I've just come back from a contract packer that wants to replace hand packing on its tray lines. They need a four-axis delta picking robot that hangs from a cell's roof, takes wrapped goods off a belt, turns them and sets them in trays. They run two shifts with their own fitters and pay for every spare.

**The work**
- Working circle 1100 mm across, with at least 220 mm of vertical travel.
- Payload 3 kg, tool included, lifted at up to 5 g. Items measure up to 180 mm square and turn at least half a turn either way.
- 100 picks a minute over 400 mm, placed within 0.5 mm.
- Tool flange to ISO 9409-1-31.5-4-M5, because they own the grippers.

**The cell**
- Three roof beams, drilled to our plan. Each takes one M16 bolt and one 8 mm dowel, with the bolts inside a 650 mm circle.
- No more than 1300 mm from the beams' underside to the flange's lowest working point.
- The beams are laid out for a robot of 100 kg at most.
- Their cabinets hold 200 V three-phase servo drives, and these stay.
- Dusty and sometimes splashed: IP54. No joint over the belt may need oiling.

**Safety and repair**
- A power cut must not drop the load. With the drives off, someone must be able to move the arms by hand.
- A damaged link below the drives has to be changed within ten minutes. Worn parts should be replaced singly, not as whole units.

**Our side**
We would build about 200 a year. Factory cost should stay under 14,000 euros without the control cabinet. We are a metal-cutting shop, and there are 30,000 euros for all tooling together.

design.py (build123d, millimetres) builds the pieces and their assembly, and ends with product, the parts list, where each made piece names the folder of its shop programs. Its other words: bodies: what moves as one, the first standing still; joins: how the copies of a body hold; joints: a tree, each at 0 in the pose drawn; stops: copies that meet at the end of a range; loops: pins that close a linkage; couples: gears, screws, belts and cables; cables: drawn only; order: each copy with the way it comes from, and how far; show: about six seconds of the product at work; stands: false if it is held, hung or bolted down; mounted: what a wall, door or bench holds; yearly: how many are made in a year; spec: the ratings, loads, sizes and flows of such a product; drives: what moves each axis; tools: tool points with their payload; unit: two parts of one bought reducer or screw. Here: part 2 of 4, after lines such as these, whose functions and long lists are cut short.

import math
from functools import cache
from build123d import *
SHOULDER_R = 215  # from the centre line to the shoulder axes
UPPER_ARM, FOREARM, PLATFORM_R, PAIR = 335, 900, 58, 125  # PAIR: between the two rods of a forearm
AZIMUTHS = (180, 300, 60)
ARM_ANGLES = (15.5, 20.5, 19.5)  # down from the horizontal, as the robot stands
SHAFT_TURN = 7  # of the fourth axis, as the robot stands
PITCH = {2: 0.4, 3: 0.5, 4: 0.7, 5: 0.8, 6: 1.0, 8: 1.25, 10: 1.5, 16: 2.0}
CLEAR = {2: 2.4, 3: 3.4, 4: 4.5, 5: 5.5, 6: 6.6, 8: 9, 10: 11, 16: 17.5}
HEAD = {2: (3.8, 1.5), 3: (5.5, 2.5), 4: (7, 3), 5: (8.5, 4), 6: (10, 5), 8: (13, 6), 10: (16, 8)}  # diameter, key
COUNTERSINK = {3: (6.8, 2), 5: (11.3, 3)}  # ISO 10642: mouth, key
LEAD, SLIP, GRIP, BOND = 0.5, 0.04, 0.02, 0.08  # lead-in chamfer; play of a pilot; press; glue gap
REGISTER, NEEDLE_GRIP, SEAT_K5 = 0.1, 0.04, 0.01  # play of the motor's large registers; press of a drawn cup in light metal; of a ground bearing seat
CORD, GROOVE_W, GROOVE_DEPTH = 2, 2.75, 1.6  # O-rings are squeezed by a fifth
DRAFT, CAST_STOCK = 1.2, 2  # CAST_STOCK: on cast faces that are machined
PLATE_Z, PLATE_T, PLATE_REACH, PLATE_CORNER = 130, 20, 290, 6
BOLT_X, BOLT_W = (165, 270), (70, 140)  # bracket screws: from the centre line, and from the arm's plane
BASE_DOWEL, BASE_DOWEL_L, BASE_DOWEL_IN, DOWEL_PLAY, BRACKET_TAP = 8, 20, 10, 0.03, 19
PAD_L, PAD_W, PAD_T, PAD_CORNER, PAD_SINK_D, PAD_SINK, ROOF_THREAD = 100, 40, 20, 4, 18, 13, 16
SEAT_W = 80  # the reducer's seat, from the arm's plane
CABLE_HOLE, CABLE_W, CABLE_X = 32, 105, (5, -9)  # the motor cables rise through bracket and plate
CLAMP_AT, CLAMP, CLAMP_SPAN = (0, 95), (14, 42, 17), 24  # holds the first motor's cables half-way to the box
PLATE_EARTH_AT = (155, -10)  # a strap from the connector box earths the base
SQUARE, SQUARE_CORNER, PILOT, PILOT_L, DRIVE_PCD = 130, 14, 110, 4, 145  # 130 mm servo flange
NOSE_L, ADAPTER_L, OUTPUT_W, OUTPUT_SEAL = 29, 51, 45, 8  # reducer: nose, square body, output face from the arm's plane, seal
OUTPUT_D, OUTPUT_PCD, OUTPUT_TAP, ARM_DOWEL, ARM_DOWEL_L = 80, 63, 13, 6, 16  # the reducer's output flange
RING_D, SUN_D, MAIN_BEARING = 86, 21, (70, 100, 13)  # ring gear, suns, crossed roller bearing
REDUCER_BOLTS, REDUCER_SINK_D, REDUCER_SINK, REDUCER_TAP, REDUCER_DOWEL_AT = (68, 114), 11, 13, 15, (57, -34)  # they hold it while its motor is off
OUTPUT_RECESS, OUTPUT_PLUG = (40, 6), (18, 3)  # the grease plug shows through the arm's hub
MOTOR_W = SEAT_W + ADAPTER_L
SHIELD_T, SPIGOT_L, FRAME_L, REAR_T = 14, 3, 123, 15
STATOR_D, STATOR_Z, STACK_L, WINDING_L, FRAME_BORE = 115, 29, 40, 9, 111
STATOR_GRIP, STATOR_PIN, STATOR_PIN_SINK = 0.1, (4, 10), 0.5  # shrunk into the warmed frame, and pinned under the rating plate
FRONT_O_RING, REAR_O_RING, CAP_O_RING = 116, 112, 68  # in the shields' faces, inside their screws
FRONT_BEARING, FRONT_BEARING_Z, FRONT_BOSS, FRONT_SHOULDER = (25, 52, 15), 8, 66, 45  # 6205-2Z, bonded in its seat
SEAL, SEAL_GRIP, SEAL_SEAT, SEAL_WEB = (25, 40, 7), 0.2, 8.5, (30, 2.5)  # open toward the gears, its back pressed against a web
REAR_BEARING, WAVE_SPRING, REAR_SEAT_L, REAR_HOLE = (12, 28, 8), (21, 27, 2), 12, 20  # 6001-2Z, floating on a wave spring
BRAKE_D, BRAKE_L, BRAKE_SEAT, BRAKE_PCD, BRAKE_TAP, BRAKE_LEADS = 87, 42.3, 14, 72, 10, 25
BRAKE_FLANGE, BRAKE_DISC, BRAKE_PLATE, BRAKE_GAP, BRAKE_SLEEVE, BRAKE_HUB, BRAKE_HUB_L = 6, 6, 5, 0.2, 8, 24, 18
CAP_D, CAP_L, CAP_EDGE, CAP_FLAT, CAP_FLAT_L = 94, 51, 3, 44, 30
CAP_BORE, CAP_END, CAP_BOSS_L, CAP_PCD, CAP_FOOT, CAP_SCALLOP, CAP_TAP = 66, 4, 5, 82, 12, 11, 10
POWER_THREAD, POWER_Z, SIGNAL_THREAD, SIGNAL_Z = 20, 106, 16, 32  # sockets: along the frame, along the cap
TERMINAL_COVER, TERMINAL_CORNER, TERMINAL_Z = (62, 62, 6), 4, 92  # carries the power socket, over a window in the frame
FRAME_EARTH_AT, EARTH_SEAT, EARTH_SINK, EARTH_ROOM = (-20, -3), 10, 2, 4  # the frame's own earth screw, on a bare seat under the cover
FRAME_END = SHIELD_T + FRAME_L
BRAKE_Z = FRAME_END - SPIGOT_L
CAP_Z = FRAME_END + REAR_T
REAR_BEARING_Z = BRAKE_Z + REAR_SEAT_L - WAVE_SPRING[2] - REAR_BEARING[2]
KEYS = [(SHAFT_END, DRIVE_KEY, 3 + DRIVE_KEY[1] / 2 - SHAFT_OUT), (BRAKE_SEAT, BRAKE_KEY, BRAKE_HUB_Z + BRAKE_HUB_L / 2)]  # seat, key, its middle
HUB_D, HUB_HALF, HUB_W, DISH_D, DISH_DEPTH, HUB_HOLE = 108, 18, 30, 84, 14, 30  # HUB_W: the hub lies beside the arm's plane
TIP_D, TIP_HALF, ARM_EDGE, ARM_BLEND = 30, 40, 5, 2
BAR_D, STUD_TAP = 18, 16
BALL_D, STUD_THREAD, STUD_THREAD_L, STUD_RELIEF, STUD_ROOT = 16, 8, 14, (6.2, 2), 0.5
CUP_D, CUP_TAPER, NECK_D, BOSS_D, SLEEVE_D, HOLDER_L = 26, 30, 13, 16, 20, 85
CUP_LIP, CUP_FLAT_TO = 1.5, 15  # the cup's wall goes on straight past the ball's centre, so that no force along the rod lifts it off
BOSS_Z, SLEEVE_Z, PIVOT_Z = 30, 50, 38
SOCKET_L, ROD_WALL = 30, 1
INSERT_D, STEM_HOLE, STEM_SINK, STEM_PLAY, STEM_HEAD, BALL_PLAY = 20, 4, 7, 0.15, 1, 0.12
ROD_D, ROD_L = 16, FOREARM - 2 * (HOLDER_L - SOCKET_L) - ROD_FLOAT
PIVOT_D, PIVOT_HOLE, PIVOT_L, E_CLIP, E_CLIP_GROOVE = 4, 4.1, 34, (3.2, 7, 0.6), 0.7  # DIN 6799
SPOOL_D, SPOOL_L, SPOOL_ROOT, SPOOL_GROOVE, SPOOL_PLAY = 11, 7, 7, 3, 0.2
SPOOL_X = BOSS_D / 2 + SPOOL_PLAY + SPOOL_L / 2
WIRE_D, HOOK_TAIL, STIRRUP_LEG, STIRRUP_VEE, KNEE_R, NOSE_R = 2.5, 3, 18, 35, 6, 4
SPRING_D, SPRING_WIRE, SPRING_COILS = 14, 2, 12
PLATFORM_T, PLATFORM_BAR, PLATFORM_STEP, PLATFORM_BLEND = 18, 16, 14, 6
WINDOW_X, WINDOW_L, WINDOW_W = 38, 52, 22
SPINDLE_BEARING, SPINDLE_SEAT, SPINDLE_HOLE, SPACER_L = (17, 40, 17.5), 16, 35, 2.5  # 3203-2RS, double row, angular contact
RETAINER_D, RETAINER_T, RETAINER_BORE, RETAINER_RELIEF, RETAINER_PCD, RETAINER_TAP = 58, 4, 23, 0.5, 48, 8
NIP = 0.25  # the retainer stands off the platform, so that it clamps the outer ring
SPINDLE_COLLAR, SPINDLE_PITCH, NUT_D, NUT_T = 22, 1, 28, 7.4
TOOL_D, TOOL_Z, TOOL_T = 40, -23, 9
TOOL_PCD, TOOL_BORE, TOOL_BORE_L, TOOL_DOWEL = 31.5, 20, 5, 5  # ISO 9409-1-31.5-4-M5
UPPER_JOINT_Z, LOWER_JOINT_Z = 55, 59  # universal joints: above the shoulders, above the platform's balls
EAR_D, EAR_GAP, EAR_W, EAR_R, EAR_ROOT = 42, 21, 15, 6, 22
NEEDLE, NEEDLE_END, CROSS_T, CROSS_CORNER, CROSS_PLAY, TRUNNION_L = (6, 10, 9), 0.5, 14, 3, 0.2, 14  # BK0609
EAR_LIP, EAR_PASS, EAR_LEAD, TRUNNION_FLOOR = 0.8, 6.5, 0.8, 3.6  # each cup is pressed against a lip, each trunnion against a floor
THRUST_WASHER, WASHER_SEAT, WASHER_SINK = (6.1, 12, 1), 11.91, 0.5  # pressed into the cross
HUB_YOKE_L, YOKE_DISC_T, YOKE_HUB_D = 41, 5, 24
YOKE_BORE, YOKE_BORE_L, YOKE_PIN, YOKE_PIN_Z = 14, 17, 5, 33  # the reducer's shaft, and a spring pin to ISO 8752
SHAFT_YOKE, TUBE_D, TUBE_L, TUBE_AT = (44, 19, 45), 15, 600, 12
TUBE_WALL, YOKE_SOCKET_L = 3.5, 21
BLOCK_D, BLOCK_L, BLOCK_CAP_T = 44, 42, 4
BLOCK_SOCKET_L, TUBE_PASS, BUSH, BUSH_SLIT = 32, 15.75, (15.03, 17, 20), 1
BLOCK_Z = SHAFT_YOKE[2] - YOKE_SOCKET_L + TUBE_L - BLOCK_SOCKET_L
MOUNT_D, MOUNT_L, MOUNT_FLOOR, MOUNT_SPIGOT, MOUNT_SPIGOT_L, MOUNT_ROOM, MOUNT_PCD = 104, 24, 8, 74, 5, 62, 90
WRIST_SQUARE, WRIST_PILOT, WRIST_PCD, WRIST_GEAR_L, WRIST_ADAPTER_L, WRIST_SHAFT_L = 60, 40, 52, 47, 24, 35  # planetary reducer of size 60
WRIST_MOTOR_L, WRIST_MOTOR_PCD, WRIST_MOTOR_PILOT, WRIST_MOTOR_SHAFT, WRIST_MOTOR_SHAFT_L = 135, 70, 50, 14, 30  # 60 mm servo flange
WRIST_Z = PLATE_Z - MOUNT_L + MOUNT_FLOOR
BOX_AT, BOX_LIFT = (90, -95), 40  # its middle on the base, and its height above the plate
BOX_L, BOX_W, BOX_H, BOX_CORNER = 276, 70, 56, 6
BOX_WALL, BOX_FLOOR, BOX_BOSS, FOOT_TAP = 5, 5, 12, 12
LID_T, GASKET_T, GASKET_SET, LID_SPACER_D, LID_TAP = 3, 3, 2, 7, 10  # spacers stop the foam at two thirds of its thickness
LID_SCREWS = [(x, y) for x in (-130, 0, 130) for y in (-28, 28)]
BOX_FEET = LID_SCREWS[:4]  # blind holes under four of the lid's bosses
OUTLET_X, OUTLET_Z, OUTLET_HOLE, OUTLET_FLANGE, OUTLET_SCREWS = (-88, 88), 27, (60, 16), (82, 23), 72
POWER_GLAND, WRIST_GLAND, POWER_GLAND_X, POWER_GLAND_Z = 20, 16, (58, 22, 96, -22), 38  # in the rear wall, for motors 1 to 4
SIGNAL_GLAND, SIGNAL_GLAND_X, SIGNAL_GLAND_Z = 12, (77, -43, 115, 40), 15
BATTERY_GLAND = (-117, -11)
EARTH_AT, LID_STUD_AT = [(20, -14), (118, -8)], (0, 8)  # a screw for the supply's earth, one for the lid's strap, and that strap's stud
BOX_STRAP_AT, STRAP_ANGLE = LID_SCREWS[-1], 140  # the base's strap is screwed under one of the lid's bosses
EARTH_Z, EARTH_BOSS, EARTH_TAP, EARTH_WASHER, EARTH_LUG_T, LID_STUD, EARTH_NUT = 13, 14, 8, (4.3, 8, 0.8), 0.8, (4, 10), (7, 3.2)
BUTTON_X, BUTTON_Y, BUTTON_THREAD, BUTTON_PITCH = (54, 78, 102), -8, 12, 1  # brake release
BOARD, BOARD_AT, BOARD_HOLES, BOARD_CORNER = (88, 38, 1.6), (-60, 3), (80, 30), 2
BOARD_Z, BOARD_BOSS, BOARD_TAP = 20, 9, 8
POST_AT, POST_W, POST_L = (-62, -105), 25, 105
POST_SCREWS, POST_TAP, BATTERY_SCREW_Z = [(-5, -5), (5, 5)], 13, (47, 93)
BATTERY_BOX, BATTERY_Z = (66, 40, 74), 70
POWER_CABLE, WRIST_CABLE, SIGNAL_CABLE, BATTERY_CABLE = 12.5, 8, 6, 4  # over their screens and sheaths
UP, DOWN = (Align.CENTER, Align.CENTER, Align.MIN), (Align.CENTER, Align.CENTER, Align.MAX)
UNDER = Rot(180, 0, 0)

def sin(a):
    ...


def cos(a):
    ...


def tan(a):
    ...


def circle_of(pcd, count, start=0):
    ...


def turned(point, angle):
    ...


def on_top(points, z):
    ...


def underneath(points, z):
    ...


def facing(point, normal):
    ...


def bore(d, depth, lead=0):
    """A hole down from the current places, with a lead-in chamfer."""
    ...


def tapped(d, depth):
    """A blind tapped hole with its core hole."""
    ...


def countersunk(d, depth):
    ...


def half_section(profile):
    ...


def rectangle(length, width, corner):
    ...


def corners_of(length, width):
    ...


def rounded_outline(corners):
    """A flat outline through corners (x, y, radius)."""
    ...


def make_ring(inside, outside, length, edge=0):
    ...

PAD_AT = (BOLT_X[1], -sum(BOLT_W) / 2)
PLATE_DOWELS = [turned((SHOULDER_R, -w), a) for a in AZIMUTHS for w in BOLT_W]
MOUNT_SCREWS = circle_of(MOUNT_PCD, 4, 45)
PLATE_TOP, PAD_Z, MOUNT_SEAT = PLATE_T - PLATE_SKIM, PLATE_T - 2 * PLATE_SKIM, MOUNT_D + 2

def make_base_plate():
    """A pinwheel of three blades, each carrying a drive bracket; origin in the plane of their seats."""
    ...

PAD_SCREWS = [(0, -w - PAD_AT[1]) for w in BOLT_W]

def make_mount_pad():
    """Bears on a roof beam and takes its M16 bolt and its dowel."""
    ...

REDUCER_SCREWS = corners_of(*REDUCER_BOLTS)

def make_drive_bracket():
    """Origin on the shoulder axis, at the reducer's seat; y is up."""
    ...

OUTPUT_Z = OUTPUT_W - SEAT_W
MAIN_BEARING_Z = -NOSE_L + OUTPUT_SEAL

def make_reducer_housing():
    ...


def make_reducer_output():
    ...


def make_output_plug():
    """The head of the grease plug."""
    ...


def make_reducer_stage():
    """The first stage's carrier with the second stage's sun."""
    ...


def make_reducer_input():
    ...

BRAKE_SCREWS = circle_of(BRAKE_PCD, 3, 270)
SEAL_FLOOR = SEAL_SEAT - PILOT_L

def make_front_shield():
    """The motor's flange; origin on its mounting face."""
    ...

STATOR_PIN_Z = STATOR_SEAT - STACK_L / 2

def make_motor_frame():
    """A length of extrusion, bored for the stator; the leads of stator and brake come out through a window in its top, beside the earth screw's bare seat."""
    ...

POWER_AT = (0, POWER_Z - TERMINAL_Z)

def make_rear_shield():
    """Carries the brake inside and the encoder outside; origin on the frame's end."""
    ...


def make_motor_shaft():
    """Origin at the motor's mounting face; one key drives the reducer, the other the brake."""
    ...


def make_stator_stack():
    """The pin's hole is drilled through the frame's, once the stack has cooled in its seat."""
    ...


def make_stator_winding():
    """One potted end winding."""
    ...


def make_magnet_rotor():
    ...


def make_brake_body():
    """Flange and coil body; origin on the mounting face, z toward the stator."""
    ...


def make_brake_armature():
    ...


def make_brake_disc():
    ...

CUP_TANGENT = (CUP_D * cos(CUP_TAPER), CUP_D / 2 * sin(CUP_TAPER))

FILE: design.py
HOLDER_SHANK = [CUP_TANGENT, (NECK_D, CUP_TANGENT[1] + (CUP_TANGENT[0] - NECK_D) / 2 / tan(CUP_TAPER)), (NECK_D, BOSS_Z - 4), (BOSS_D, BOSS_Z),
                (BOSS_D, SLEEVE_Z - 5), (SLEEVE_D, SLEEVE_Z), (SLEEVE_D, HOLDER_L - 4), (SLEEVE_D - 1.5, HOLDER_L)]
HOLDER_SOCKET = [(ROD_D + BOND + 0.6, HOLDER_L), (ROD_D + BOND, HOLDER_L - 0.3), (ROD_D + BOND, HOLDER_L - SOCKET_L), (0, HOLDER_L - SOCKET_L)]


def cup_form(d):
    """Half a ball about the origin, and on it the straight lip toward +z."""
    with BuildPart() as form:
        Sphere(d / 2, arc_size2=0, align=DOWN)
        Cylinder(d / 2, CUP_LIP, align=UP)
    return form.part


def make_cup_holder():
    """Origin at the ball's centre, z along the rod; the cup opens toward +y, and a ramp lets the ball out toward the neck."""
    with BuildPart() as holder:
        with BuildSketch(Plane.XZ):
            with BuildLine():
                Polyline(*[(d / 2, z) for d, z in HOLDER_SHANK + HOLDER_SOCKET], (0, -CUP_D / 2))
                CenterArc((0, 0), CUP_D / 2, -90, 90 + CUP_TAPER)
            make_face()
        revolve(axis=Axis.Z)
        with BuildSketch(Plane.YZ):
            Polygon((CUP_LIP, -CUP_D), (CUP_D, -CUP_D), (CUP_D, CUP_FLAT_TO + CUP_D - CUP_LIP), (CUP_LIP, CUP_FLAT_TO), align=None)
        extrude(amount=CUP_D, both=True, mode=Mode.SUBTRACT)
        add(cup_form(INSERT_D), rotation=(-90, 0, 0), mode=Mode.SUBTRACT)
        with Locations(facing((0, -CUP_D / 2, 0), (0, -1, 0))):
            bore(STEM_HOLE, CUP_D / 2, (STEM_SINK - STEM_HOLE) / 2)
        with Locations(facing((BOSS_D, 0, PIVOT_Z), (1, 0, 0))):
            bore(PIVOT_HOLE, 2 * BOSS_D)
    return holder.part


STEM_D, STEM_NECK = STEM_HOLE - STEM_PLAY, (CUP_D - STEM_SINK + STEM_HOLE - STEM_PLAY) / 2


def cup_shell(stem_l):
    """A shell, open toward +z, with a stem that ends that far from the ball's centre."""
    with BuildPart() as shell:
        add(cup_form(INSERT_D))
        Cylinder(STEM_D / 2, stem_l, align=DOWN)
        add(cup_form(BALL_D + BALL_PLAY), mode=Mode.SUBTRACT)
    return shell.part


def make_cup_insert():
    """Its stem is hot-staked into the holder's countersink; the head is drilled off to change a worn cup."""
    with BuildPart() as insert:
        add(cup_shell(STEM_NECK))
        with Locations((0, 0, -STEM_NECK)):
            Cone(STEM_D / 2 + STEM_HEAD, STEM_D / 2, STEM_HEAD, align=DOWN)
    return insert.part


E_CLIP_X = SPOOL_X + SPOOL_L / 2 + SPOOL_PLAY / 2
PIVOT_END = [(0, PIVOT_L / 2), (PIVOT_D, PIVOT_L / 2, 0.2), (PIVOT_D, E_CLIP_X + E_CLIP_GROOVE), (E_CLIP[0], E_CLIP_X + E_CLIP_GROOVE), (E_CLIP[0], E_CLIP_X), (PIVOT_D, E_CLIP_X)]


def make_pivot_pin():
    """Lies across a holder and carries a spool at each end, behind an E-clip."""
    with BuildPart() as pin:
        revolve(half_section(PIVOT_END + [(d, -z, *edge) for d, z, *edge in PIVOT_END[::-1]]), Axis.Z)
    return pin.part


SPOOL_PROFILE = [(PIVOT_HOLE, -SPOOL_L / 2), (SPOOL_D, -SPOOL_L / 2), (SPOOL_D, -SPOOL_GROOVE / 2), (SPOOL_ROOT, -SPOOL_GROOVE / 2),
                 (SPOOL_ROOT, SPOOL_GROOVE / 2), (SPOOL_D, SPOOL_GROOVE / 2), (SPOOL_D, SPOOL_L / 2), (PIVOT_HOLE, SPOOL_L / 2)]


def make_spool():
    with BuildPart() as spool:
        revolve(half_section(SPOOL_PROFILE), Axis.Z)
    return spool.part


HOOK_R = (SPOOL_ROOT + WIRE_D) / 2 + 0.05
STIRRUP_SLANT = (SPOOL_X - NOSE_R * cos(STIRRUP_VEE) - KNEE_R * (1 - cos(STIRRUP_VEE))) / sin(STIRRUP_VEE)
STIRRUP_L = STIRRUP_LEG + KNEE_R * sin(STIRRUP_VEE) + STIRRUP_SLANT * cos(STIRRUP_VEE) + NOSE_R * (1 - sin(STIRRUP_VEE))
STIRRUP_TILT = math.degrees(math.atan2(HOOK_R, STIRRUP_L))
SPRING_SPAN = PAIR - 2 * math.hypot(STIRRUP_L, HOOK_R) + WIRE_D  # inside the eyes, as fitted


def make_stirrup():
    """Two hooks about the x axis and a nose toward +y for the spring's eye."""
    with BuildPart() as stirrup:
        with BuildLine() as path:
            tail = Line((SPOOL_X, HOOK_TAIL, -HOOK_R), (SPOOL_X, 0, -HOOK_R))
            hook = ThreePointArc(tail @ 1, (SPOOL_X, -HOOK_R, 0), (SPOOL_X, 0, HOOK_R))
            leg = Line(hook @ 1, (SPOOL_X, STIRRUP_LEG, HOOK_R))
            knee = TangentArc(leg @ 1, leg @ 1 + Vector(-KNEE_R * (1 - cos(STIRRUP_VEE)), KNEE_R * sin(STIRRUP_VEE)), tangent=(0, 1, 0))
            slant = Line(knee @ 1, knee @ 1 + (knee % 1) * STIRRUP_SLANT)
            mirror(about=Plane.YZ)
            TangentArc(slant @ 1, (-(slant @ 1).X, (slant @ 1).Y, HOOK_R), tangent=slant % 1)
        with BuildSketch(Plane(tail @ 0, z_dir=tail % 0)):
            Circle(WIRE_D / 2)
        sweep(path=path.wire())
    return stirrup.part


def make_extension_spring():
    """As stretched between two stirrups, along z, its eyes in the y-z plane."""
    r = (SPRING_D - SPRING_WIRE) / 2
    eye = SPRING_SPAN / 2 + SPRING_WIRE / 2 - r
    body = eye - r - 0.5
    half = [Vector(r * sin(a), r * cos(a), body * a / (180 * SPRING_COILS)) for a in range(0, 180 * SPRING_COILS - 44, 45)]
    half += [Vector(-1.2, r, body + 1.2), Vector(0, r, eye - 2.5)]
    half += [Vector(0, r * cos(a), eye + r * sin(a)) for a in range(0, 241, 30)]
    with BuildPart() as spring:
        with BuildLine():
            wire = Spline(*[Vector(-p.X, p.Y, -p.Z) for p in half[:0:-1]], *half)
        with BuildSketch(Plane(wire @ 0, z_dir=wire % 0)):
            Circle(SPRING_WIRE / 2)
        sweep(path=wire)
    return spring.part


# ================================================================ platform and spindle
BAR_OUT = PLATFORM_R + PLATFORM_BAR / 2
PLATFORM_OUTLINE = [(*turned(p[:2], a), p[2]) for a in AZIMUTHS for p in (
    (PLATFORM_R - PLATFORM_STEP, -TIP_HALF, PLATFORM_BLEND), (BAR_OUT, -TIP_HALF, 1), (BAR_OUT, TIP_HALF, 1), (PLATFORM_R - PLATFORM_STEP, TIP_HALF, PLATFORM_BLEND))]
PLATFORM_STUDS = [(turned((PLATFORM_R, side * TIP_HALF), a), turned((0, side), a)) for a in AZIMUTHS for side in (-1, 1)]
RETAINER_SCREWS = circle_of(RETAINER_PCD, 3)
SPINDLE_FOOT = SPINDLE_SEAT - SPINDLE_BEARING[2] - PLATFORM_T / 2


def make_platform():
    """Origin on the tool axis, in the plane of the six balls."""
    with BuildPart() as platform:
        extrude(rounded_outline(PLATFORM_OUTLINE), PLATFORM_T / 2, both=True)
        with BuildSketch():
            with PolarLocations(WINDOW_X, 3, AZIMUTHS[0]):
                SlotOverall(WINDOW_L, WINDOW_W, rotation=90)
        extrude(amount=PLATFORM_T / 2, both=True, mode=Mode.SUBTRACT)
        with underneath([(0, 0)], -PLATFORM_T / 2):
            bore(SPINDLE_BEARING[1], SPINDLE_SEAT, LEAD)
            bore(SPINDLE_HOLE, PLATFORM_T)
        with underneath(RETAINER_SCREWS, -PLATFORM_T / 2):
            tapped(3, RETAINER_TAP)
        with Locations(*[facing((*at, 0), (*way, 0)) for at, way in PLATFORM_STUDS]):
            tapped(STUD_THREAD, STUD_TAP)
    return platform.part


SPACER_BORE = SPINDLE_BEARING[0] + 0.1


def make_spindle_spacer():
    """Between the inner ring and the nut."""
    return make_ring(SPACER_BORE, SPINDLE_COLLAR, SPACER_L)


RETAINER_CUP, RETAINER_LAND = SPINDLE_BEARING[1] + REGISTER, SPINDLE_BEARING[2] - SPINDLE_SEAT - NIP
RETAINER_PROFILE = [(RETAINER_BORE, RETAINER_LAND + RETAINER_RELIEF), (SPINDLE_HOLE, RETAINER_LAND + RETAINER_RELIEF), (SPINDLE_HOLE, RETAINER_LAND),
                    (RETAINER_CUP, RETAINER_LAND), (RETAINER_CUP, 0, 0.3), (RETAINER_D, 0), (RETAINER_D, RETAINER_T, LEAD), (RETAINER_BORE, RETAINER_T)]
TOOL_DOWEL_AT = (TOOL_PCD / 2, 0)


def make_bearing_retainer():
    """Clamps the outer ring; a gauge pin through the flange's dowel hole finds the fourth axis's zero in it."""
    with BuildPart() as retainer:
        revolve(half_section(RETAINER_PROFILE), Axis.Z)
        with on_top(RETAINER_SCREWS, RETAINER_T):
            countersunk(3, RETAINER_T)
        with on_top([TOOL_DOWEL_AT], RETAINER_T):
            bore(TOOL_DOWEL, RETAINER_T)
    return retainer.part


NUT_Z = SPINDLE_FOOT + SPINDLE_BEARING[2] + SPACER_L
SPINDLE_SHOULDER = LOWER_JOINT_Z - HUB_YOKE_L
SPINDLE_TOP = SPINDLE_SHOULDER + YOKE_BORE_L - 1
SPINDLE_PROFILE = [(0, TOOL_Z + TOOL_BORE_L), (TOOL_BORE, TOOL_Z + TOOL_BORE_L), (TOOL_BORE, TOOL_Z, LEAD), (TOOL_D, TOOL_Z, LEAD), (TOOL_D, TOOL_Z + TOOL_T, LEAD),
                   (SPINDLE_COLLAR, TOOL_Z + TOOL_T), (SPINDLE_COLLAR, SPINDLE_FOOT), (SPINDLE_BEARING[0], SPINDLE_FOOT),
                   (SPINDLE_BEARING[0], SPINDLE_SHOULDER, 0.6), (YOKE_BORE - SLIP, SPINDLE_SHOULDER), (YOKE_BORE - SLIP, SPINDLE_TOP, LEAD), (0, SPINDLE_TOP)]
TOOL_SCREWS = circle_of(TOOL_PCD, 4, 45)


def make_spindle():
    """The tool flange with its shaft; origin as the platform's."""
    with BuildPart() as spindle:
        revolve(half_section(SPINDLE_PROFILE), Axis.Z)
        with underneath(TOOL_SCREWS, TOOL_Z):
            bore(5, TOOL_T)
        with underneath([TOOL_DOWEL_AT], TOOL_Z):
            bore(TOOL_DOWEL, TOOL_T)
        with Locations(facing((0, YOKE_BORE, LOWER_JOINT_Z - YOKE_PIN_Z), (0, 1, 0))):
            bore(YOKE_PIN, 2 * YOKE_BORE)
    return spindle.part


# ================================================================ telescopic shaft; yokes have their origin at the joint's centre
NEEDLE_SEAT = (EAR_D - EAR_GAP) / 2 - EAR_LIP


def ears():
    """Two ears toward -z, on the x axis, bored for needle bearings."""
    with BuildPart() as fork:
        with BuildSketch(Plane.YZ) as side:
            with Locations((0, EAR_ROOT)):
                Rectangle(EAR_W, EAR_ROOT + EAR_W / 2, align=(Align.CENTER, Align.MAX))
            fillet(side.vertices().group_by(Axis.Y)[0], EAR_R)
            Circle(EAR_PASS / 2, mode=Mode.SUBTRACT)
        extrude(amount=EAR_D / 2, both=True)
        Box(EAR_GAP, EAR_D, 2 * EAR_ROOT, mode=Mode.SUBTRACT)
        with Locations(*[facing((side * EAR_D / 2, 0, 0), (side, 0, 0)) for side in (1, -1)]):
            bore(NEEDLE[1] - NEEDLE_GRIP, NEEDLE_SEAT, EAR_LEAD)
    return fork.part


HUB_YOKE_PROFILE = [(0, -EAR_W / 2), (EAR_D, -EAR_W / 2), (EAR_D, EAR_ROOT + YOKE_DISC_T, 1), (YOKE_HUB_D, EAR_ROOT + YOKE_DISC_T), (YOKE_HUB_D, HUB_YOKE_L, LEAD),
                    (YOKE_BORE, HUB_YOKE_L, LEAD), (YOKE_BORE, HUB_YOKE_L - YOKE_BORE_L), (0, HUB_YOKE_L - YOKE_BORE_L)]


def make_hub_yoke():
    with BuildPart() as yoke:
        add(ears())
        with Locations((0, 0, EAR_ROOT)):
            Cylinder(EAR_D, HUB_YOKE_L, align=UP)
        revolve(half_section(HUB_YOKE_PROFILE), Axis.Z, mode=Mode.INTERSECT)
        with Locations(facing((0, YOKE_HUB_D, YOKE_PIN_Z), (0, 1, 0))):
            bore(YOKE_PIN, 2 * YOKE_HUB_D)
    return yoke.part


TUBES, BUSHES = circle_of(2 * TUBE_AT, 2), circle_of(2 * TUBE_AT, 2, 90)
SHAFT_YOKE_OUTLINE = rectangle(SHAFT_YOKE[0], SHAFT_YOKE[1], 3)


UPPER_YOKE_PROFILE = [(0, -EAR_W / 2), (EAR_D, -EAR_W / 2), (EAR_D, EAR_ROOT), (SHAFT_YOKE[0], EAR_ROOT), (SHAFT_YOKE[0], SHAFT_YOKE[2], LEAD), (0, SHAFT_YOKE[2])]


def make_upper_yoke():
    """Its ears stand across its tubes, so that they lie in one plane with the lower yoke's."""
    with BuildPart() as yoke:
        add(ears())
        with Locations((0, 0, EAR_ROOT)):
            Cylinder(EAR_D, SHAFT_YOKE[2], align=UP)
        revolve(half_section(UPPER_YOKE_PROFILE), Axis.Z, mode=Mode.INTERSECT)
        with on_top(BUSHES, SHAFT_YOKE[2]):
            bore(TUBE_D + BOND, YOKE_SOCKET_L, 0.3)
    return yoke.part


def make_lower_yoke():
    with BuildPart() as yoke:
        add(ears())
        extrude(Pos(0, 0, EAR_ROOT) * rounded_outline(SHAFT_YOKE_OUTLINE), SHAFT_YOKE[2] - EAR_ROOT)
        with on_top(TUBES, SHAFT_YOKE[2]):
            bore(TUBE_D + BOND, YOKE_SOCKET_L, 0.3)
    return yoke.part


WASHER_FLOOR = (EAR_GAP - CROSS_PLAY) / 2 - THRUST_WASHER[2]
CROSS_W = 2 * (WASHER_FLOOR + WASHER_SINK)
CROSS_OUTLINE = rectangle(CROSS_W, CROSS_W, CROSS_CORNER)


def make_cross():
    """A block for four pressed trunnions, each with a recess for its thrust washer."""
    with BuildPart() as cross:
        extrude(rounded_outline(CROSS_OUTLINE), CROSS_T / 2, both=True)
        with Locations(*[facing((x, y, 0), (x, y, 0)) for x, y in circle_of(2 * WASHER_FLOOR, 4)]):
            Cylinder(WASHER_SEAT / 2, WASHER_SINK, align=UP, mode=Mode.SUBTRACT)
            bore(NEEDLE[0] - GRIP, WASHER_FLOOR - TRUNNION_FLOOR, 0.3)
    return cross.part


BLOCK_PROFILE = [(0, 0), (BLOCK_D, 0, LEAD), (BLOCK_D, BLOCK_L, LEAD), (0, BLOCK_L)]


def make_slide_block():
    """Is bonded on one pair of tubes and guides the other pair, each in two bushes that stand on a lip."""
    with BuildPart() as block:
        revolve(half_section(BLOCK_PROFILE), Axis.Z)
        with underneath(TUBES, 0):
            bore(TUBE_D + BOND, BLOCK_SOCKET_L, 0.3)
        with on_top(BUSHES, BLOCK_L):
            bore(BUSH[1], 2 * BUSH[2], 0.3)
            bore(TUBE_PASS, BLOCK_L)
        with on_top(TUBES, BLOCK_L):
            bore(5, BLOCK_L)
    return block.part


BLOCK_CAP_PROFILE = [(0, 0), (BLOCK_D, 0), (BLOCK_D, BLOCK_CAP_T, LEAD), (0, BLOCK_CAP_T)]


def make_block_cap():
    """Keeps the bushes in their block."""
    with BuildPart() as cap:
        revolve(half_section(BLOCK_CAP_PROFILE), Axis.Z)
        with on_top(BUSHES, BLOCK_CAP_T):
            bore(TUBE_PASS, BLOCK_CAP_T)
        with on_top(TUBES, BLOCK_CAP_T):
            countersunk(5, BLOCK_CAP_T)
    return cap.part


def make_slide_bush():
    """Slit, so that a worn one comes off its tube sideways."""
    with BuildPart() as bush:
        add(make_ring(*BUSH, 0.3))
        Box(BUSH[1], BUSH_SLIT, BUSH[2], align=(Align.MIN, Align.CENTER, Align.MIN), mode=Mode.SUBTRACT)
    return bush.part


# ================================================================ fourth drive
WRIST_SCREWS, WRIST_MOTOR_SCREWS = circle_of(WRIST_PCD, 4), circle_of(WRIST_MOTOR_PCD, 4, 45)
MOUNT_PROFILE = [(WRIST_PILOT, -MOUNT_L), (MOUNT_D, -MOUNT_L, 1), (MOUNT_D, 0, LEAD), (MOUNT_SPIGOT - SLIP, 0), (MOUNT_SPIGOT - SLIP, MOUNT_SPIGOT_L, LEAD),
                 (MOUNT_ROOM, MOUNT_SPIGOT_L, LEAD), (MOUNT_ROOM, MOUNT_FLOOR - MOUNT_L), (WRIST_PILOT, MOUNT_FLOOR - MOUNT_L, LEAD)]
WRIST_TOP = WRIST_GEAR_L + WRIST_ADAPTER_L


def make_wrist_mount():
    """Origin on its seat under the base plate."""
    with BuildPart() as mount:
        revolve(half_section(MOUNT_PROFILE), Axis.Z)
        with underneath(MOUNT_SCREWS, -MOUNT_L):
            bore(CLEAR[6], MOUNT_L)
        with underneath(WRIST_SCREWS, -MOUNT_L):
            bore(CLEAR[5], MOUNT_FLOOR)
    return mount.part


def make_wrist_reducer_housing():
    with BuildPart() as housing:
        with BuildSketch(Plane.XY.offset(WRIST_GEAR_L)):
            RectangleRounded(WRIST_SQUARE, WRIST_SQUARE, 5)
        extrude(amount=WRIST_ADAPTER_L)
        revolve(half_section([(0, -3), (WRIST_PILOT - SLIP, -3, LEAD), (WRIST_PILOT - SLIP, 0), (WRIST_SQUARE, 0, LEAD), (WRIST_SQUARE, WRIST_GEAR_L), (0, WRIST_GEAR_L)]), Axis.Z)
        with on_top([(0, 0)], WRIST_TOP):
            bore(WRIST_MOTOR_PILOT, 4)
            bore(45, WRIST_TOP - 18)
            bore(17.1, WRIST_TOP + 3)
        with underneath(WRIST_SCREWS, 0):
            bore(5, 10)
        with on_top(WRIST_MOTOR_SCREWS, WRIST_TOP):
            bore(4, 11)
        with BuildSketch(Plane.YZ.offset(WRIST_SQUARE / 2)):  # the plug over the clamp hub's screw
            with Locations((0, WRIST_TOP - WRIST_ADAPTER_L / 2)):
                Circle(6)
                Circle(5, mode=Mode.SUBTRACT)
                RegularPolygon(2.5, 6)
        extrude(amount=-2, mode=Mode.SUBTRACT)
    return housing.part


def make_wrist_reducer_output():
    with BuildPart() as output:
        revolve(half_section([(0, -WRIST_SHAFT_L), (YOKE_BORE - SLIP, -WRIST_SHAFT_L, LEAD), (YOKE_BORE - SLIP, -5), (17, -5), (17, 18.2), (42, 18.2), (42, 25), (0, 25)]), Axis.Z)
        with on_top(circle_of(28, 3), 25):
            Cylinder(8.2, 12, align=UP)
        with Locations(facing((0, YOKE_BORE, UPPER_JOINT_Z + YOKE_PIN_Z - WRIST_Z), (0, 1, 0))):
            bore(YOKE_PIN, 2 * YOKE_BORE)
    return output.part


def make_wrist_reducer_input():
    with BuildPart() as sun:
        floor = WRIST_TOP - WRIST_MOTOR_SHAFT_L - 1
        revolve(half_section([(0, 26), (11, 26), (11, 38), (28, 38), (28, WRIST_TOP - 5), (WRIST_MOTOR_SHAFT, WRIST_TOP - 5), (WRIST_MOTOR_SHAFT, floor), (0, floor)]), Axis.Z)
    return sun.part


WRIST_LEADS = (85, 118)  # heights of the power and encoder plugs


def make_wrist_motor_case():
    with BuildPart() as case:
        with BuildSketch():
            RectangleRounded(WRIST_SQUARE, WRIST_SQUARE, 5)
        extrude(amount=WRIST_MOTOR_L)
        chamfer(case.edges().group_by(Axis.Z)[-1], 2)
        with on_top(WRIST_MOTOR_SCREWS, 7):
            Box(14, 14, WRIST_MOTOR_L, align=UP, mode=Mode.SUBTRACT)
            bore(CLEAR[4], 7)
        Cylinder((WRIST_MOTOR_PILOT - SLIP) / 2, 3, align=DOWN)
        with Locations(*[(WRIST_SQUARE / 2, 0, z) for z in WRIST_LEADS]):
            Box(14, 22, 18, align=(Align.MIN, Align.CENTER, Align.CENTER))
        with on_top([(0, 0)], 72):
            bore(30, 60)
        with on_top([(0, 0)], 110):
            bore(WRIST_MOTOR_SHAFT + 0.1, 113)
    return case.part


def make_wrist_motor_rotor():
    with BuildPart() as rotor:
        revolve(half_section([(0, -WRIST_MOTOR_SHAFT_L), (WRIST_MOTOR_SHAFT, -WRIST_MOTOR_SHAFT_L, LEAD), (WRIST_MOTOR_SHAFT, 12.2), (29, 12.2), (29, 71.8),
                              (WRIST_MOTOR_SHAFT, 71.8), (WRIST_MOTOR_SHAFT, 109), (0, 109)]), Axis.Z)
    return rotor.part


# ================================================================ connector box
BOARD_SCREWS = [(BOARD_AT[0] + x, BOARD_AT[1] + y) for x, y in corners_of(*BOARD_HOLES)]
BUTTONS = [(x, BUTTON_Y) for x in BUTTON_X]
OUTLET_TAPS = [x + side * OUTLET_SCREWS / 2 for x in OUTLET_X for side in (-1, 1)]
BOX_PADS = [(BOARD_SCREWS, BOARD_BOSS, BOARD_Z, 3, BOARD_TAP), (EARTH_AT, EARTH_BOSS, EARTH_Z, 4, EARTH_TAP)]  # places, diameter, top, thread, its depth
BOX_GLANDS = [(POWER_GLAND, POWER_GLAND_X[:3], POWER_GLAND_Z), (WRIST_GLAND, POWER_GLAND_X[3:], POWER_GLAND_Z), (SIGNAL_GLAND, SIGNAL_GLAND_X, SIGNAL_GLAND_Z)]
BOX_CAST_H = BOX_H + 2 * CAST_STOCK


def box_skin():
    """The box's outside as cast, with stock on its rim, floor, front and back."""
    with BuildPart() as skin:
        with BuildSketch(Plane.XY.offset(BOX_H + CAST_STOCK)):
            RectangleRounded(BOX_L, BOX_W + 2 * CAST_STOCK + 2 * BOX_CAST_H * tan(1), BOX_CORNER + BOX_WALL)
        extrude(amount=-BOX_CAST_H, taper=1)
    return skin.part


def box_room(stock):
    """The cored inside, with a boss at each lid screw, and pads for board and earth that have stock on their tops."""
    with BuildPart() as room:
        with BuildSketch(Plane.XY.offset(BOX_FLOOR)):
            RectangleRounded(BOX_L - 2 * BOX_WALL - 2, BOX_W - 2 * BOX_WALL - 2, BOX_CORNER)
        extrude(amount=BOX_CAST_H, taper=-1)
        for points, d, top, *_ in BOX_PADS:
            with on_top(points, BOX_FLOOR):
                Cone(d / 2 + (top - BOX_FLOOR) * tan(2), d / 2 - stock * tan(2), top + stock - BOX_FLOOR, align=UP, mode=Mode.SUBTRACT)
        fillet(room.edges().group_by(Axis.Z)[0], 2.5)
        with on_top(LID_SCREWS, BOX_FLOOR):
            Cone(BOX_BOSS / 2 + BOX_CAST_H * tan(1), BOX_BOSS / 2, BOX_CAST_H, align=UP, mode=Mode.SUBTRACT)
    return room.part


def make_connector_box():
    with BuildPart() as box:
        add(box_skin())
        add(box_room(0), mode=Mode.SUBTRACT)
        Box(2 * BOX_L, BOX_W, BOX_H, align=UP, mode=Mode.INTERSECT)
        with on_top(LID_SCREWS, BOX_H):
            tapped(4, LID_TAP)
        with underneath(BOX_FEET, 0):
            tapped(6, FOOT_TAP)
        with underneath([BOX_STRAP_AT], 0):
            tapped(4, EARTH_TAP)
        for points, _, top, d, depth in BOX_PADS:
            with on_top(points, top):
                tapped(d, depth)
        for points, d in (([BATTERY_GLAND], SIGNAL_GLAND), (BUTTONS, BUTTON_THREAD)):
            with underneath(points, 0):
                bore(d, BOX_FLOOR + 1)
        with BuildSketch(Plane.XZ.offset(BOX_W / 2)):
            with Locations(*[(x, OUTLET_Z) for x in OUTLET_X]):
                RectangleRounded(*OUTLET_HOLE, 3.5)
        extrude(amount=-BOX_WALL - 2, mode=Mode.SUBTRACT)
        with Locations(*[facing((x, -BOX_W / 2, OUTLET_Z), (0, -1, 0)) for x in OUTLET_TAPS]):
            tapped(3, BOX_WALL + 2)
        for thread, row, z in BOX_GLANDS:
            with Locations(*[facing((x, BOX_W / 2, z), (0, 1, 0)) for x in row]):
                bore(thread, BOX_WALL + 2)
    return box.part


LID_OUTLINE = rectangle(BOX_L, BOX_W, BOX_CORNER)
GASKET_WINDOW = rectangle(BOX_L - 2 * BOX_BOSS - 4, BOX_W - 2 * BOX_BOSS - 2, BOX_CORNER)


def make_box_lid():
    with BuildPart() as lid:
        extrude(rounded_outline(LID_OUTLINE), LID_T)
        with on_top(LID_SCREWS, LID_T):
            bore(CLEAR[4], LID_T)
        with on_top([LID_STUD_AT], LID_T):
            bore(LID_STUD[0], LID_T)
    return lid.part


def make_box_gasket():
    with BuildPart() as gasket:
        extrude(rounded_outline(LID_OUTLINE), GASKET_T)
        extrude(rounded_outline(GASKET_WINDOW), GASKET_T, mode=Mode.SUBTRACT)
        with on_top(LID_SCREWS, GASKET_T):
            bore(LID_SPACER_D, GASKET_T)
    return gasket.part


def make_brake_board():
    """Joins the controller's brake output with the release buttons, and shares the battery among the encoders."""
    with BuildPart() as board:
        extrude(rounded_outline(rectangle(*BOARD[:2], BOARD_CORNER)), BOARD[2])
        with on_top(corners_of(*BOARD_HOLES), BOARD[2]):
            bore(3.2, BOARD[2])
    return board.part

def make_outlet(rows):
    """A rectangular bulkhead connector with rows of eight contacts; origin on the wall."""
    with BuildPart() as outlet:
        extrude(rounded_outline(rectangle(*OUTLET_FLANGE, 3)), 3)
        extrude(rounded_outline(rectangle(OUTLET_HOLE[0] + 4, OUTLET_HOLE[1] + 4, 3)), 14)
        extrude(rounded_outline(rectangle(OUTLET_HOLE[0] - 1, OUTLET_HOLE[1] - 1, 3.5)), -12)
        with on_top([(0, 0)], 14):
            Box(OUTLET_HOLE[0], OUTLET_HOLE[1], 5, align=DOWN, mode=Mode.SUBTRACT)
        with on_top([(x, y) for x in range(-21, 22, 6) for y in rows], 9):
            bore(2.5, 6)
        with on_top(circle_of(OUTLET_SCREWS, 2), 3):
            bore(CLEAR[3], 3)
    return outlet.part


def make_battery_post():
    with BuildPart() as post:
        Box(POST_W, POST_W, POST_L, align=UP)
        with underneath(POST_SCREWS, 0):
            tapped(6, POST_TAP)
        with Locations(*[facing((-POST_W / 2, 0, z), (-1, 0, 0)) for z in BATTERY_SCREW_Z]):
            tapped(4, LID_TAP)
    return post.part


def make_battery_box():
    """Origin on the face that bears on the post, z away from it, y up."""
    with BuildPart() as box:
        extrude(rounded_outline(rectangle(BATTERY_BOX[1], BATTERY_BOX[2], 4)), BATTERY_BOX[0])
        with on_top([(0, z - BATTERY_Z) for z in BATTERY_SCREW_Z], BATTERY_BOX[0]):
            bore(9, BATTERY_BOX[0] - 4)
            bore(CLEAR[4], BATTERY_BOX[0])
        with Locations((-BATTERY_BOX[1] / 2, 0, BATTERY_BOX[0] / 2)):  # the cell's hatch
            Box(2, 36, 54, mode=Mode.SUBTRACT)
    return box.part


# ================================================================ standard parts
@cache
def make_cap_screw(d, length):
    with BuildPart() as screw:
        revolve(half_section([(0, -length), (d, -length, PITCH[d] / 2), (d, 0), (HEAD[d][0], 0), (HEAD[d][0], d, d / 10), (0, d)]), Axis.Z)
        with BuildSketch(Plane.XY.offset(d)):
            RegularPolygon(HEAD[d][1] / 2, 6, major_radius=False)
        extrude(amount=-0.55 * d, mode=Mode.SUBTRACT)
    return screw.part


def make_countersunk_screw(d, length):
    with BuildPart() as screw:
        revolve(half_section([(0, -length), (d, -length, d / 10), (d, -0.62 * d), (2.24 * d, 0), (0, 0)]), Axis.Z)
        with BuildSketch():
            RegularPolygon(COUNTERSINK[d][1] / 2, 6, major_radius=False)
        extrude(amount=-0.43 * d, mode=Mode.SUBTRACT)
    return screw.part


def make_pin(d, length):
    with BuildPart() as pin:
        revolve(half_section([(0, 0), (d, 0, d / 12), (d, length, d / 12), (0, length)]), Axis.Z)
    return pin.part


def make_spring_pin(d, length):
    """As it sits in its hole, down from z = 0; the slot faces -y."""
    with BuildPart() as pin:
        Cylinder(d / 2, length, align=DOWN)
        chamfer(pin.edges().filter_by(GeomType.CIRCLE), d / 5, d / 10)
        bore(0.6 * d, length)
        Box(0.6, d, length, align=(Align.CENTER, Align.MAX, Align.MAX), mode=Mode.SUBTRACT)
    return pin.part


def make_e_clip():
    """Open toward +x."""
    with BuildPart() as clip:
        add(make_ring(*E_CLIP))
        Box(E_CLIP[1], 2.7, E_CLIP[2], align=(Align.MIN, Align.CENTER, Align.MIN), mode=Mode.SUBTRACT)
    return clip.part


def make_needle_bearing():
    """A drawn cup, closed toward +z."""
    with BuildPart() as cup:
        add(make_pin(*NEEDLE[1:]))
        Cylinder((NEEDLE[0] + GRIP) / 2, NEEDLE[2] - NEEDLE_END, align=UP, mode=Mode.SUBTRACT)
    return cup.part


def make_lock_nut():
    with BuildPart() as nut:
        add(make_ring(SPINDLE_BEARING[0], NUT_D, NUT_T, 1))
        with PolarLocations(NUT_D / 2, 4):
            Box(4, 4, NUT_T, align=UP, mode=Mode.SUBTRACT)
    return nut.part


def make_key(seat, size, z):
    """As it lies in the shaft's keyway."""
    with BuildPart() as key:
        with BuildSketch(Plane.ZX.offset(seat / 2 - size[2])):
            with Locations((z, 0)):
                SlotOverall(size[1], size[0])
        extrude(amount=size[0])
    return key.part


def make_inner_ring(size):
    return make_ring(size[0], size[0] + 0.32 * (size[1] - size[0]), size[2])


def make_outer_ring(size):
    return make_ring(size[0] + 0.32 * (size[1] - size[0]) + 0.1, size[1], size[2], 0.3)


def make_lip_seal(inside, outside, width):
    """Its back on z = 0, its open oil side toward +z."""
    with BuildPart() as seal:
        revolve(half_section([(inside + 2, 0), (outside, 0, LEAD), (outside, width), (outside - 3, width), (outside - 3, 1.5),
                              (inside + 4, 1.5), (inside + 4, width - 1), (inside, width - 2)]), Axis.Z)
    return seal.part


def make_o_ring(inside):
    with BuildPart() as ring:
        Torus((inside + CORD) / 2, CORD / 2)
    return ring.part


def make_earth_nut():
    with BuildPart() as nut:
        with BuildSketch():
            RegularPolygon(EARTH_NUT[0] / 2, 6, major_radius=False)
            Circle(LID_STUD[0] / 2, mode=Mode.SUBTRACT)
        extrude(amount=EARTH_NUT[1])
    return nut.part


def make_standoff():
    """Tapped from below, with a stud on top."""
    with BuildPart() as standoff:
        with BuildSketch():
            RegularPolygon(5, 6, major_radius=False)
        extrude(amount=BOX_LIFT)
        Cylinder(3, BOX_LIFT + 10, align=UP)
        with underneath([(0, 0)], 0):
            bore(6, 14)
    return standoff.part


GLAND = {12: (15, 3.5, 16.8, 22, SIGNAL_CABLE), 16: (19, 3.5, 21.3, 25, WRIST_CABLE), 20: (25, 6.5, 25, 27, POWER_CABLE)}  # flats, hexagon, cap nut, height, cable


def make_gland(thread):
    flats, hexagon, nut, height, cable = GLAND[thread]
    with BuildPart() as gland:
        revolve(half_section([(0, -8), (thread, -8), (thread, 0), (thread - 1, 0), (thread - 1, hexagon + 2), (nut, hexagon + 2), (nut, height, 3), (0, height)]), Axis.Z)
        with BuildSketch():
            RegularPolygon(flats / 2, 6, major_radius=False)
        extrude(amount=hexagon)
        with on_top([(0, 0)], height):
            bore(cable, height + 8)
    return gland.part


def make_grommet():
    """A ribbed rubber plug that holds a motor's two cables off the plate's edge; origin under its flange."""
    with BuildPart() as grommet:
        ribs = [corner for z in (-11, -7, -3) for corner in ((CABLE_HOLE - 1, z - 1), (CABLE_HOLE + 1, z + 1), (CABLE_HOLE - 1, z + 1))]
        revolve(half_section([(0, -12), *ribs, (CABLE_HOLE - 1, 0), (CABLE_HOLE + 6, 0), (CABLE_HOLE + 6, 2, 1), (0, 2)]), Axis.Z)
        for x, d in zip(CABLE_X, (POWER_CABLE, SIGNAL_CABLE)):
            with on_top([(x, 0)], 2):
                bore(d, 14)
    return grommet.part


def make_push_button():
    with BuildPart() as button:
        revolve(half_section([(0, -11), (BUTTON_THREAD, -11), (BUTTON_THREAD, 0), (8, 0), (8, 3.5, LEAD), (0, 3.5)]), Axis.Z)
        with BuildSketch():
            RegularPolygon(7, 6, major_radius=False)
        extrude(amount=2)
        with on_top(circle_of(5, 2), -11):
            Box(0.6, 3, 4, align=DOWN)
    return button.part


def make_ring_lug():
    """A crimped ring terminal; its wire leaves along x."""
    with BuildPart() as lug:
        Cylinder(4, EARTH_LUG_T, align=UP)
        Box(10, 4, EARTH_LUG_T, align=(Align.MIN, Align.CENTER, Align.MIN))
        with Locations(facing((7, 0, 2.2), (1, 0, 0))):
            Cylinder(2.1, 8, align=UP)
        Cylinder(EARTH_WASHER[0] / 2, EARTH_LUG_T, align=UP, mode=Mode.SUBTRACT)
    return lug.part


def make_cable_clamp():
    """A nylon saddle for a pair of cables, one each side of its screw; they run along x."""
    with BuildPart() as clamp:
        extrude(rounded_outline(rectangle(*CLAMP[:2], 2)), CLAMP[2])
        for y, d in ((CLAMP_SPAN / 2, POWER_CABLE), (-CLAMP_SPAN / 2, SIGNAL_CABLE)):
            with Locations(facing((0, y, CLAMP[2] / 2), (1, 0, 0))):
                Cylinder(d / 2, CLAMP[0], mode=Mode.SUBTRACT)
        with on_top([(0, 0)], CLAMP[2]):
            bore(CLEAR[6], CLAMP[2])
    return clamp.part


# ================================================================ where the links stand
def platform_centre():
    """The point that all three forearms reach, from the middle of the shoulders."""
    a, b, c = [Vector(*turned((SHOULDER_R + UPPER_ARM * cos(angle) - PLATFORM_R, 0), azimuth), -UPPER_ARM * sin(angle)) for azimuth, angle in zip(AZIMUTHS, ARM_ANGLES)]
    u, v = b - a, c - a
    normal = u.cross(v)
    middle = a + (v * u.dot(u) - u * v.dot(v)).cross(normal) / (2 * normal.dot(normal))
    return middle - normal.normalized() * math.sqrt(FOREARM ** 2 - (middle - a).length ** 2)


LEVEL = Pos(0, 0, -platform_centre().Z - TOOL_Z)  # the shoulders' plane; the tool flange is at the picking level, z = 0
VERTICAL = Vector(0, 0, 1)
STATIONS = [LEVEL * Rot(0, 0, a) * Pos(SHOULDER_R, 0, 0) * Rot(90, 0, 0) for a in AZIMUTHS]  # x outward, y up, z toward the motor
ARMS = [station * Rot(0, 0, -angle) for station, angle in zip(STATIONS, ARM_ANGLES)]
HUBS = [arm * Pos(0, 0, HUB_W) for arm in ARMS]
SIDES, ENDS = (1, -1), (0, 1)


def point(place, x=0, y=0, z=0):
    return (place * Pos(x, y, z)).position


def way(place, x=0, y=0, z=0):
    return (point(place, x, y, z) - place.position).normalized()


def frame_at(origin, x_dir, z_dir):
    return Plane(origin, x_dir=x_dir, z_dir=z_dir).location


def arm_angles(x, y, depth):
    """The arms' angles that put the platform at x, y and that far below the shoulders."""
    angles = []
    for azimuth in AZIMUTHS:
        out, across = turned((x, y), -azimuth)
        out += PLATFORM_R - SHOULDER_R
        reach = (out ** 2 + across ** 2 + depth ** 2 + UPPER_ARM ** 2 - FOREARM ** 2) / (2 * UPPER_ARM)
        angles.append(math.degrees(math.atan2(depth, out) - math.acos(reach / math.hypot(out, depth))))
    return angles


PLATFORM = LEVEL * Pos(platform_centre())
ACROSS = [way(station, z=1) for station in STATIONS]


def holders(i, side):
    """A rod's two cup holders, at the elbow and at the platform, both open toward the other rod."""
    elbow = point(ARMS[i], UPPER_ARM, 0, side * PAIR / 2)
    foot = PLATFORM.position + way(STATIONS[i], x=1) * PLATFORM_R + ACROSS[i] * (side * PAIR / 2)
    return [frame_at(a, (ACROSS[i] * -side).cross(b - a), b - a) for a, b in ((elbow, foot), (foot, elbow))]


RODS = [(i, side) for i in range(3) for side in SIDES]
PACKS = [(i, end) for i in range(3) for end in ENDS]
HOLDERS = [place for rod in RODS for place in holders(*rod)]


def hook_frame(i, end, side):
    """On a pivot pin: x along the pin, y toward the other rod."""
    holder = holders(i, side)[end]
    return frame_at(point(holder, z=PIVOT_Z), way(holder, x=1), way(holder, x=1).cross(ACROSS[i] * -side))


HOOKS = [hook_frame(*pack, side) for pack in PACKS for side in SIDES]
STIRRUPS = [hook * Rot(-STIRRUP_TILT, 0, 0) for hook in HOOKS]
SEATS = [station * Pos(0, 0, SEAT_W) for station in STATIONS]
OUTPUTS = [arm * Pos(0, 0, SEAT_W) for arm in ARMS]
MOTORS = [station * Pos(0, 0, MOTOR_W) for station in STATIONS]
BRAKES = [motor * Pos(0, 0, BRAKE_Z) * Rot(0, 180, 0) for motor in MOTORS]
CAPS = [motor * Pos(0, 0, CAP_Z) for motor in MOTORS]
ENCODERS = [cap * Pos(0, 0, CAP_BOSS_L) for cap in CAPS]
TERMINALS = [motor * frame_at((0, SQUARE / 2, SHIELD_T + TERMINAL_Z), (-1, 0, 0), (0, 1, 0)) for motor in MOTORS]
POWER_PORTS = [terminal * Pos(*POWER_AT, TERMINAL_COVER[2]) * Rot(0, 0, -90) for terminal in TERMINALS]
SIGNAL_PORTS = [cap * frame_at((0, CAP_FLAT, SIGNAL_Z), (-sin(30), 0, -cos(30)), (0, 1, 0)) for cap in CAPS]
PLATE = LEVEL * Pos(0, 0, PLATE_Z)
DECK = PLATE * Pos(0, 0, PLATE_TOP)
PADS = [PLATE * Rot(0, 0, a) * Pos(*PAD_AT, PAD_Z) for a in AZIMUTHS]
BOX = DECK * Pos(*BOX_AT, BOX_LIFT)
OUTLETS = [BOX * frame_at((x, -BOX_W / 2, OUTLET_Z), (1, 0, 0), (0, -1, 0)) for x in OUTLET_X]
POWER_GLANDS = [BOX * Pos(x, BOX_W / 2, POWER_GLAND_Z) * Rot(-90, 0, 0) for x in POWER_GLAND_X]
SIGNAL_GLANDS = [BOX * Pos(x, BOX_W / 2, SIGNAL_GLAND_Z) * Rot(-90, 0, 0) for x in SIGNAL_GLAND_X] + [BOX * Pos(*BATTERY_GLAND) * UNDER]
LID = BOX * Pos(0, 0, BOX_H + GASKET_SET)
EARTHS = [terminal * Pos(*FRAME_EARTH_AT, -EARTH_SINK) for terminal in TERMINALS]  # in the three motors, twice in the box, under it, on the base, on the lid
EARTHS += [BOX * Pos(*at, EARTH_Z) * Rot(0, 0, angle) for at, angle in zip(EARTH_AT, (0, 90))]
EARTHS += [BOX * Pos(*BOX_STRAP_AT) * Rot(0, 0, STRAP_ANGLE) * UNDER, DECK * Pos(*PLATE_EARTH_AT) * Rot(0, 0, STRAP_ANGLE + 180), LID * Pos(*LID_STUD_AT) * UNDER]
BOARD_PLACE = BOX * Pos(*BOARD_AT, BOARD_Z)
BATTERY = DECK * Pos(*POST_AT) * frame_at((-POST_W / 2, 0, BATTERY_Z), (0, -1, 0), (-1, 0, 0))
WRIST = LEVEL * Pos(0, 0, WRIST_Z)
WRIST_MOTOR = WRIST * Pos(0, 0, WRIST_TOP) * Rot(0, 0, 90)

TOP_JOINT, FOOT_JOINT = point(LEVEL, z=UPPER_JOINT_Z), point(PLATFORM, z=LOWER_JOINT_Z)
SHAFT_L, SHAFT_WAY = (FOOT_JOINT - TOP_JOINT).length, (FOOT_JOINT - TOP_JOINT).normalized()
HUB_PIVOT = Vector(cos(SHAFT_TURN), sin(SHAFT_TURN))
SHAFT_PIVOT = SHAFT_WAY.cross(HUB_PIVOT).normalized()
HUB_YOKES = [frame_at(TOP_JOINT, HUB_PIVOT, VERTICAL), frame_at(FOOT_JOINT, HUB_PIVOT, -VERTICAL)]
SHAFT_YOKES = [frame_at(TOP_JOINT, SHAFT_PIVOT, SHAFT_WAY), frame_at(FOOT_JOINT, SHAFT_PIVOT, -SHAFT_WAY)]
CROSSES = [frame_at(joint, HUB_PIVOT, HUB_PIVOT.cross(SHAFT_PIVOT)) for joint in (TOP_JOINT, FOOT_JOINT)]
HALVES = [SHAFT_YOKES[0] * Rot(0, 0, 90), SHAFT_YOKES[1]]  # each half's tubes lie on its x axis
BLOCKS = [half * Pos(0, 0, BLOCK_Z) for half in HALVES]
EARS = [yoke * Rot(0, side * 90, 0) for pair in zip(HUB_YOKES, SHAFT_YOKES) for yoke in pair for side in SIDES]  # z from the joint's centre out through each ear
NEEDLES = [ear * Pos(0, 0, EAR_GAP / 2 + EAR_LIP) for ear in EARS]
SPINDLE = PLATFORM * Rot(0, 0, SHAFT_TURN)
RETAINER = PLATFORM * Pos(0, 0, -PLATFORM_T / 2 - NIP) * UNDER
STUDS = [arm * Pos(UPPER_ARM, 0, 0) * flip * Pos(0, 0, TIP_HALF) for arm in ARMS for flip in (Pos(), UNDER)]
STUDS += [PLATFORM * facing((*at, 0), (*out, 0)) for at, out in PLATFORM_STUDS]


def each(places, piece, z=0, points=((0, 0),), turn=Pos()):
    """Copies of a piece at the points of each place."""
    return [place * Pos(x, y, z) * turn * piece for place in places for x, y in points]


if __name__ == "__main__":
    winding = make_stator_winding()
    assembly = Compound(children=[
        PLATE * make_base_plate(),  # Base plate-1
        *each(PADS, make_mount_pad()),  # Mount pad
        *each(SEATS, make_drive_bracket()),  # Drive bracket
        *each([PLATE], make_pin(BASE_DOWEL, BASE_DOWEL_L), -BASE_DOWEL_IN, PLATE_DOWELS),  # Bracket dowel
        *each([DECK * Rot(0, 0, a) for a in AZIMUTHS], make_cap_screw(10, 35), 0, [(BOLT_X[0], -w) for w in BOLT_W]),  # Bracket screw
        *each(PADS, make_cap_screw(10, 40), PAD_T - PAD_SINK, PAD_SCREWS),  # Pad screw
        *each(SEATS, make_reducer_housing()),  # Reducer housing
        *each(OUTPUTS, make_reducer_output()),  # Reducer output
        *each(OUTPUTS, make_output_plug(), OUTPUT_Z + OUTPUT_RECESS[1], turn=UNDER),  # Output plug
        *each(SEATS, make_reducer_stage()),  # Reducer stage
        *each(SEATS, make_reducer_input()),  # Reducer input
        *each(SEATS, make_outer_ring(MAIN_BEARING), MAIN_BEARING_Z),  # Output bearing outer ring
        *each(SEATS, make_inner_ring(MAIN_BEARING), MAIN_BEARING_Z),  # Output bearing inner ring
        *each(SEATS, make_lip_seal(OUTPUT_D - 1.6, MAIN_BEARING[1], OUTPUT_SEAL - 1), -NOSE_L),  # Output seal
        *each(SEATS, make_pin(ARM_DOWEL, ARM_DOWEL_L), -ARM_DOWEL_L / 2, [REDUCER_DOWEL_AT]),  # Reducer dowel
        *each(SEATS, make_cap_screw(6, 50), ADAPTER_L - REDUCER_SINK, REDUCER_SCREWS),  # Reducer screw
        *each(MOTORS, make_o_ring(PILOT), -GROOVE_DEPTH / 2),  # Flange O-ring
        *each(MOTORS, make_o_ring(FRONT_O_RING), SHIELD_T - GROOVE_DEPTH / 2),  # Front O-ring
        *each(MOTORS, make_o_ring(REAR_O_RING), FRAME_END + GROOVE_DEPTH / 2),  # Rear O-ring
        *each(CAPS, make_o_ring(CAP_O_RING), -GROOVE_DEPTH / 2),  # Cap O-ring
        *each(MOTORS, make_front_shield()),  # Front shield
        *each(MOTORS, make_motor_frame(), SHIELD_T),  # Motor frame
        *each(MOTORS, make_rear_shield(), FRAME_END),  # Rear shield
        *each(MOTORS, make_stator_stack(), STATOR_Z),  # Stator stack
        *[motor * end * winding for motor in MOTORS for end in (Pos(0, 0, STATOR_Z) * UNDER, Pos(0, 0, STATOR_Z + STACK_L))],  # Stator winding
        *each(MOTORS, make_spring_pin(*STATOR_PIN), SHIELD_T + STATOR_PIN_Z, [(SQUARE / 2 - STATOR_PIN_SINK, 0)], Rot(0, 90, 90)),  # Stator pin
        *each(MOTORS, make_magnet_rotor(), STATOR_Z),  # Magnet rotor
        *each(MOTORS, make_motor_shaft()),  # Motor shaft
        *each(MOTORS, make_key(*KEYS[0])),  # Shaft key
        *each(MOTORS, make_key(*KEYS[1])),  # Brake key
        *each(MOTORS, make_outer_ring(FRONT_BEARING), FRONT_BEARING_Z),  # Front bearing outer ring
        *each(MOTORS, make_inner_ring(FRONT_BEARING), FRONT_BEARING_Z),  # Front bearing inner ring
        *each(MOTORS, make_outer_ring(REAR_BEARING), REAR_BEARING_Z),  # Rear bearing outer ring
        *each(MOTORS, make_inner_ring(REAR_BEARING), REAR_BEARING_Z),  # Rear bearing inner ring
        *each(MOTORS, make_ring(*WAVE_SPRING), REAR_BEARING_Z + REAR_BEARING[2]),  # Wave spring
        *each(MOTORS, make_lip_seal(SEAL[0] - SEAL_GRIP, SEAL[1] + SEAL_GRIP, SEAL[2]), SEAL_FLOOR, turn=UNDER),  # Shaft seal
        *each(BRAKES, make_brake_body()),  # Brake body
        *each(BRAKES, make_brake_armature(), BRAKE_FLANGE + BRAKE_DISC + BRAKE_GAP),  # Brake armature
        *each(BRAKES, make_brake_disc(), BRAKE_FLANGE + BRAKE_GAP / 2),  # Brake disc
        *each(BRAKES, make_cap_screw(4, 50), BRAKE_L, BRAKE_SCREWS),  # Brake screw
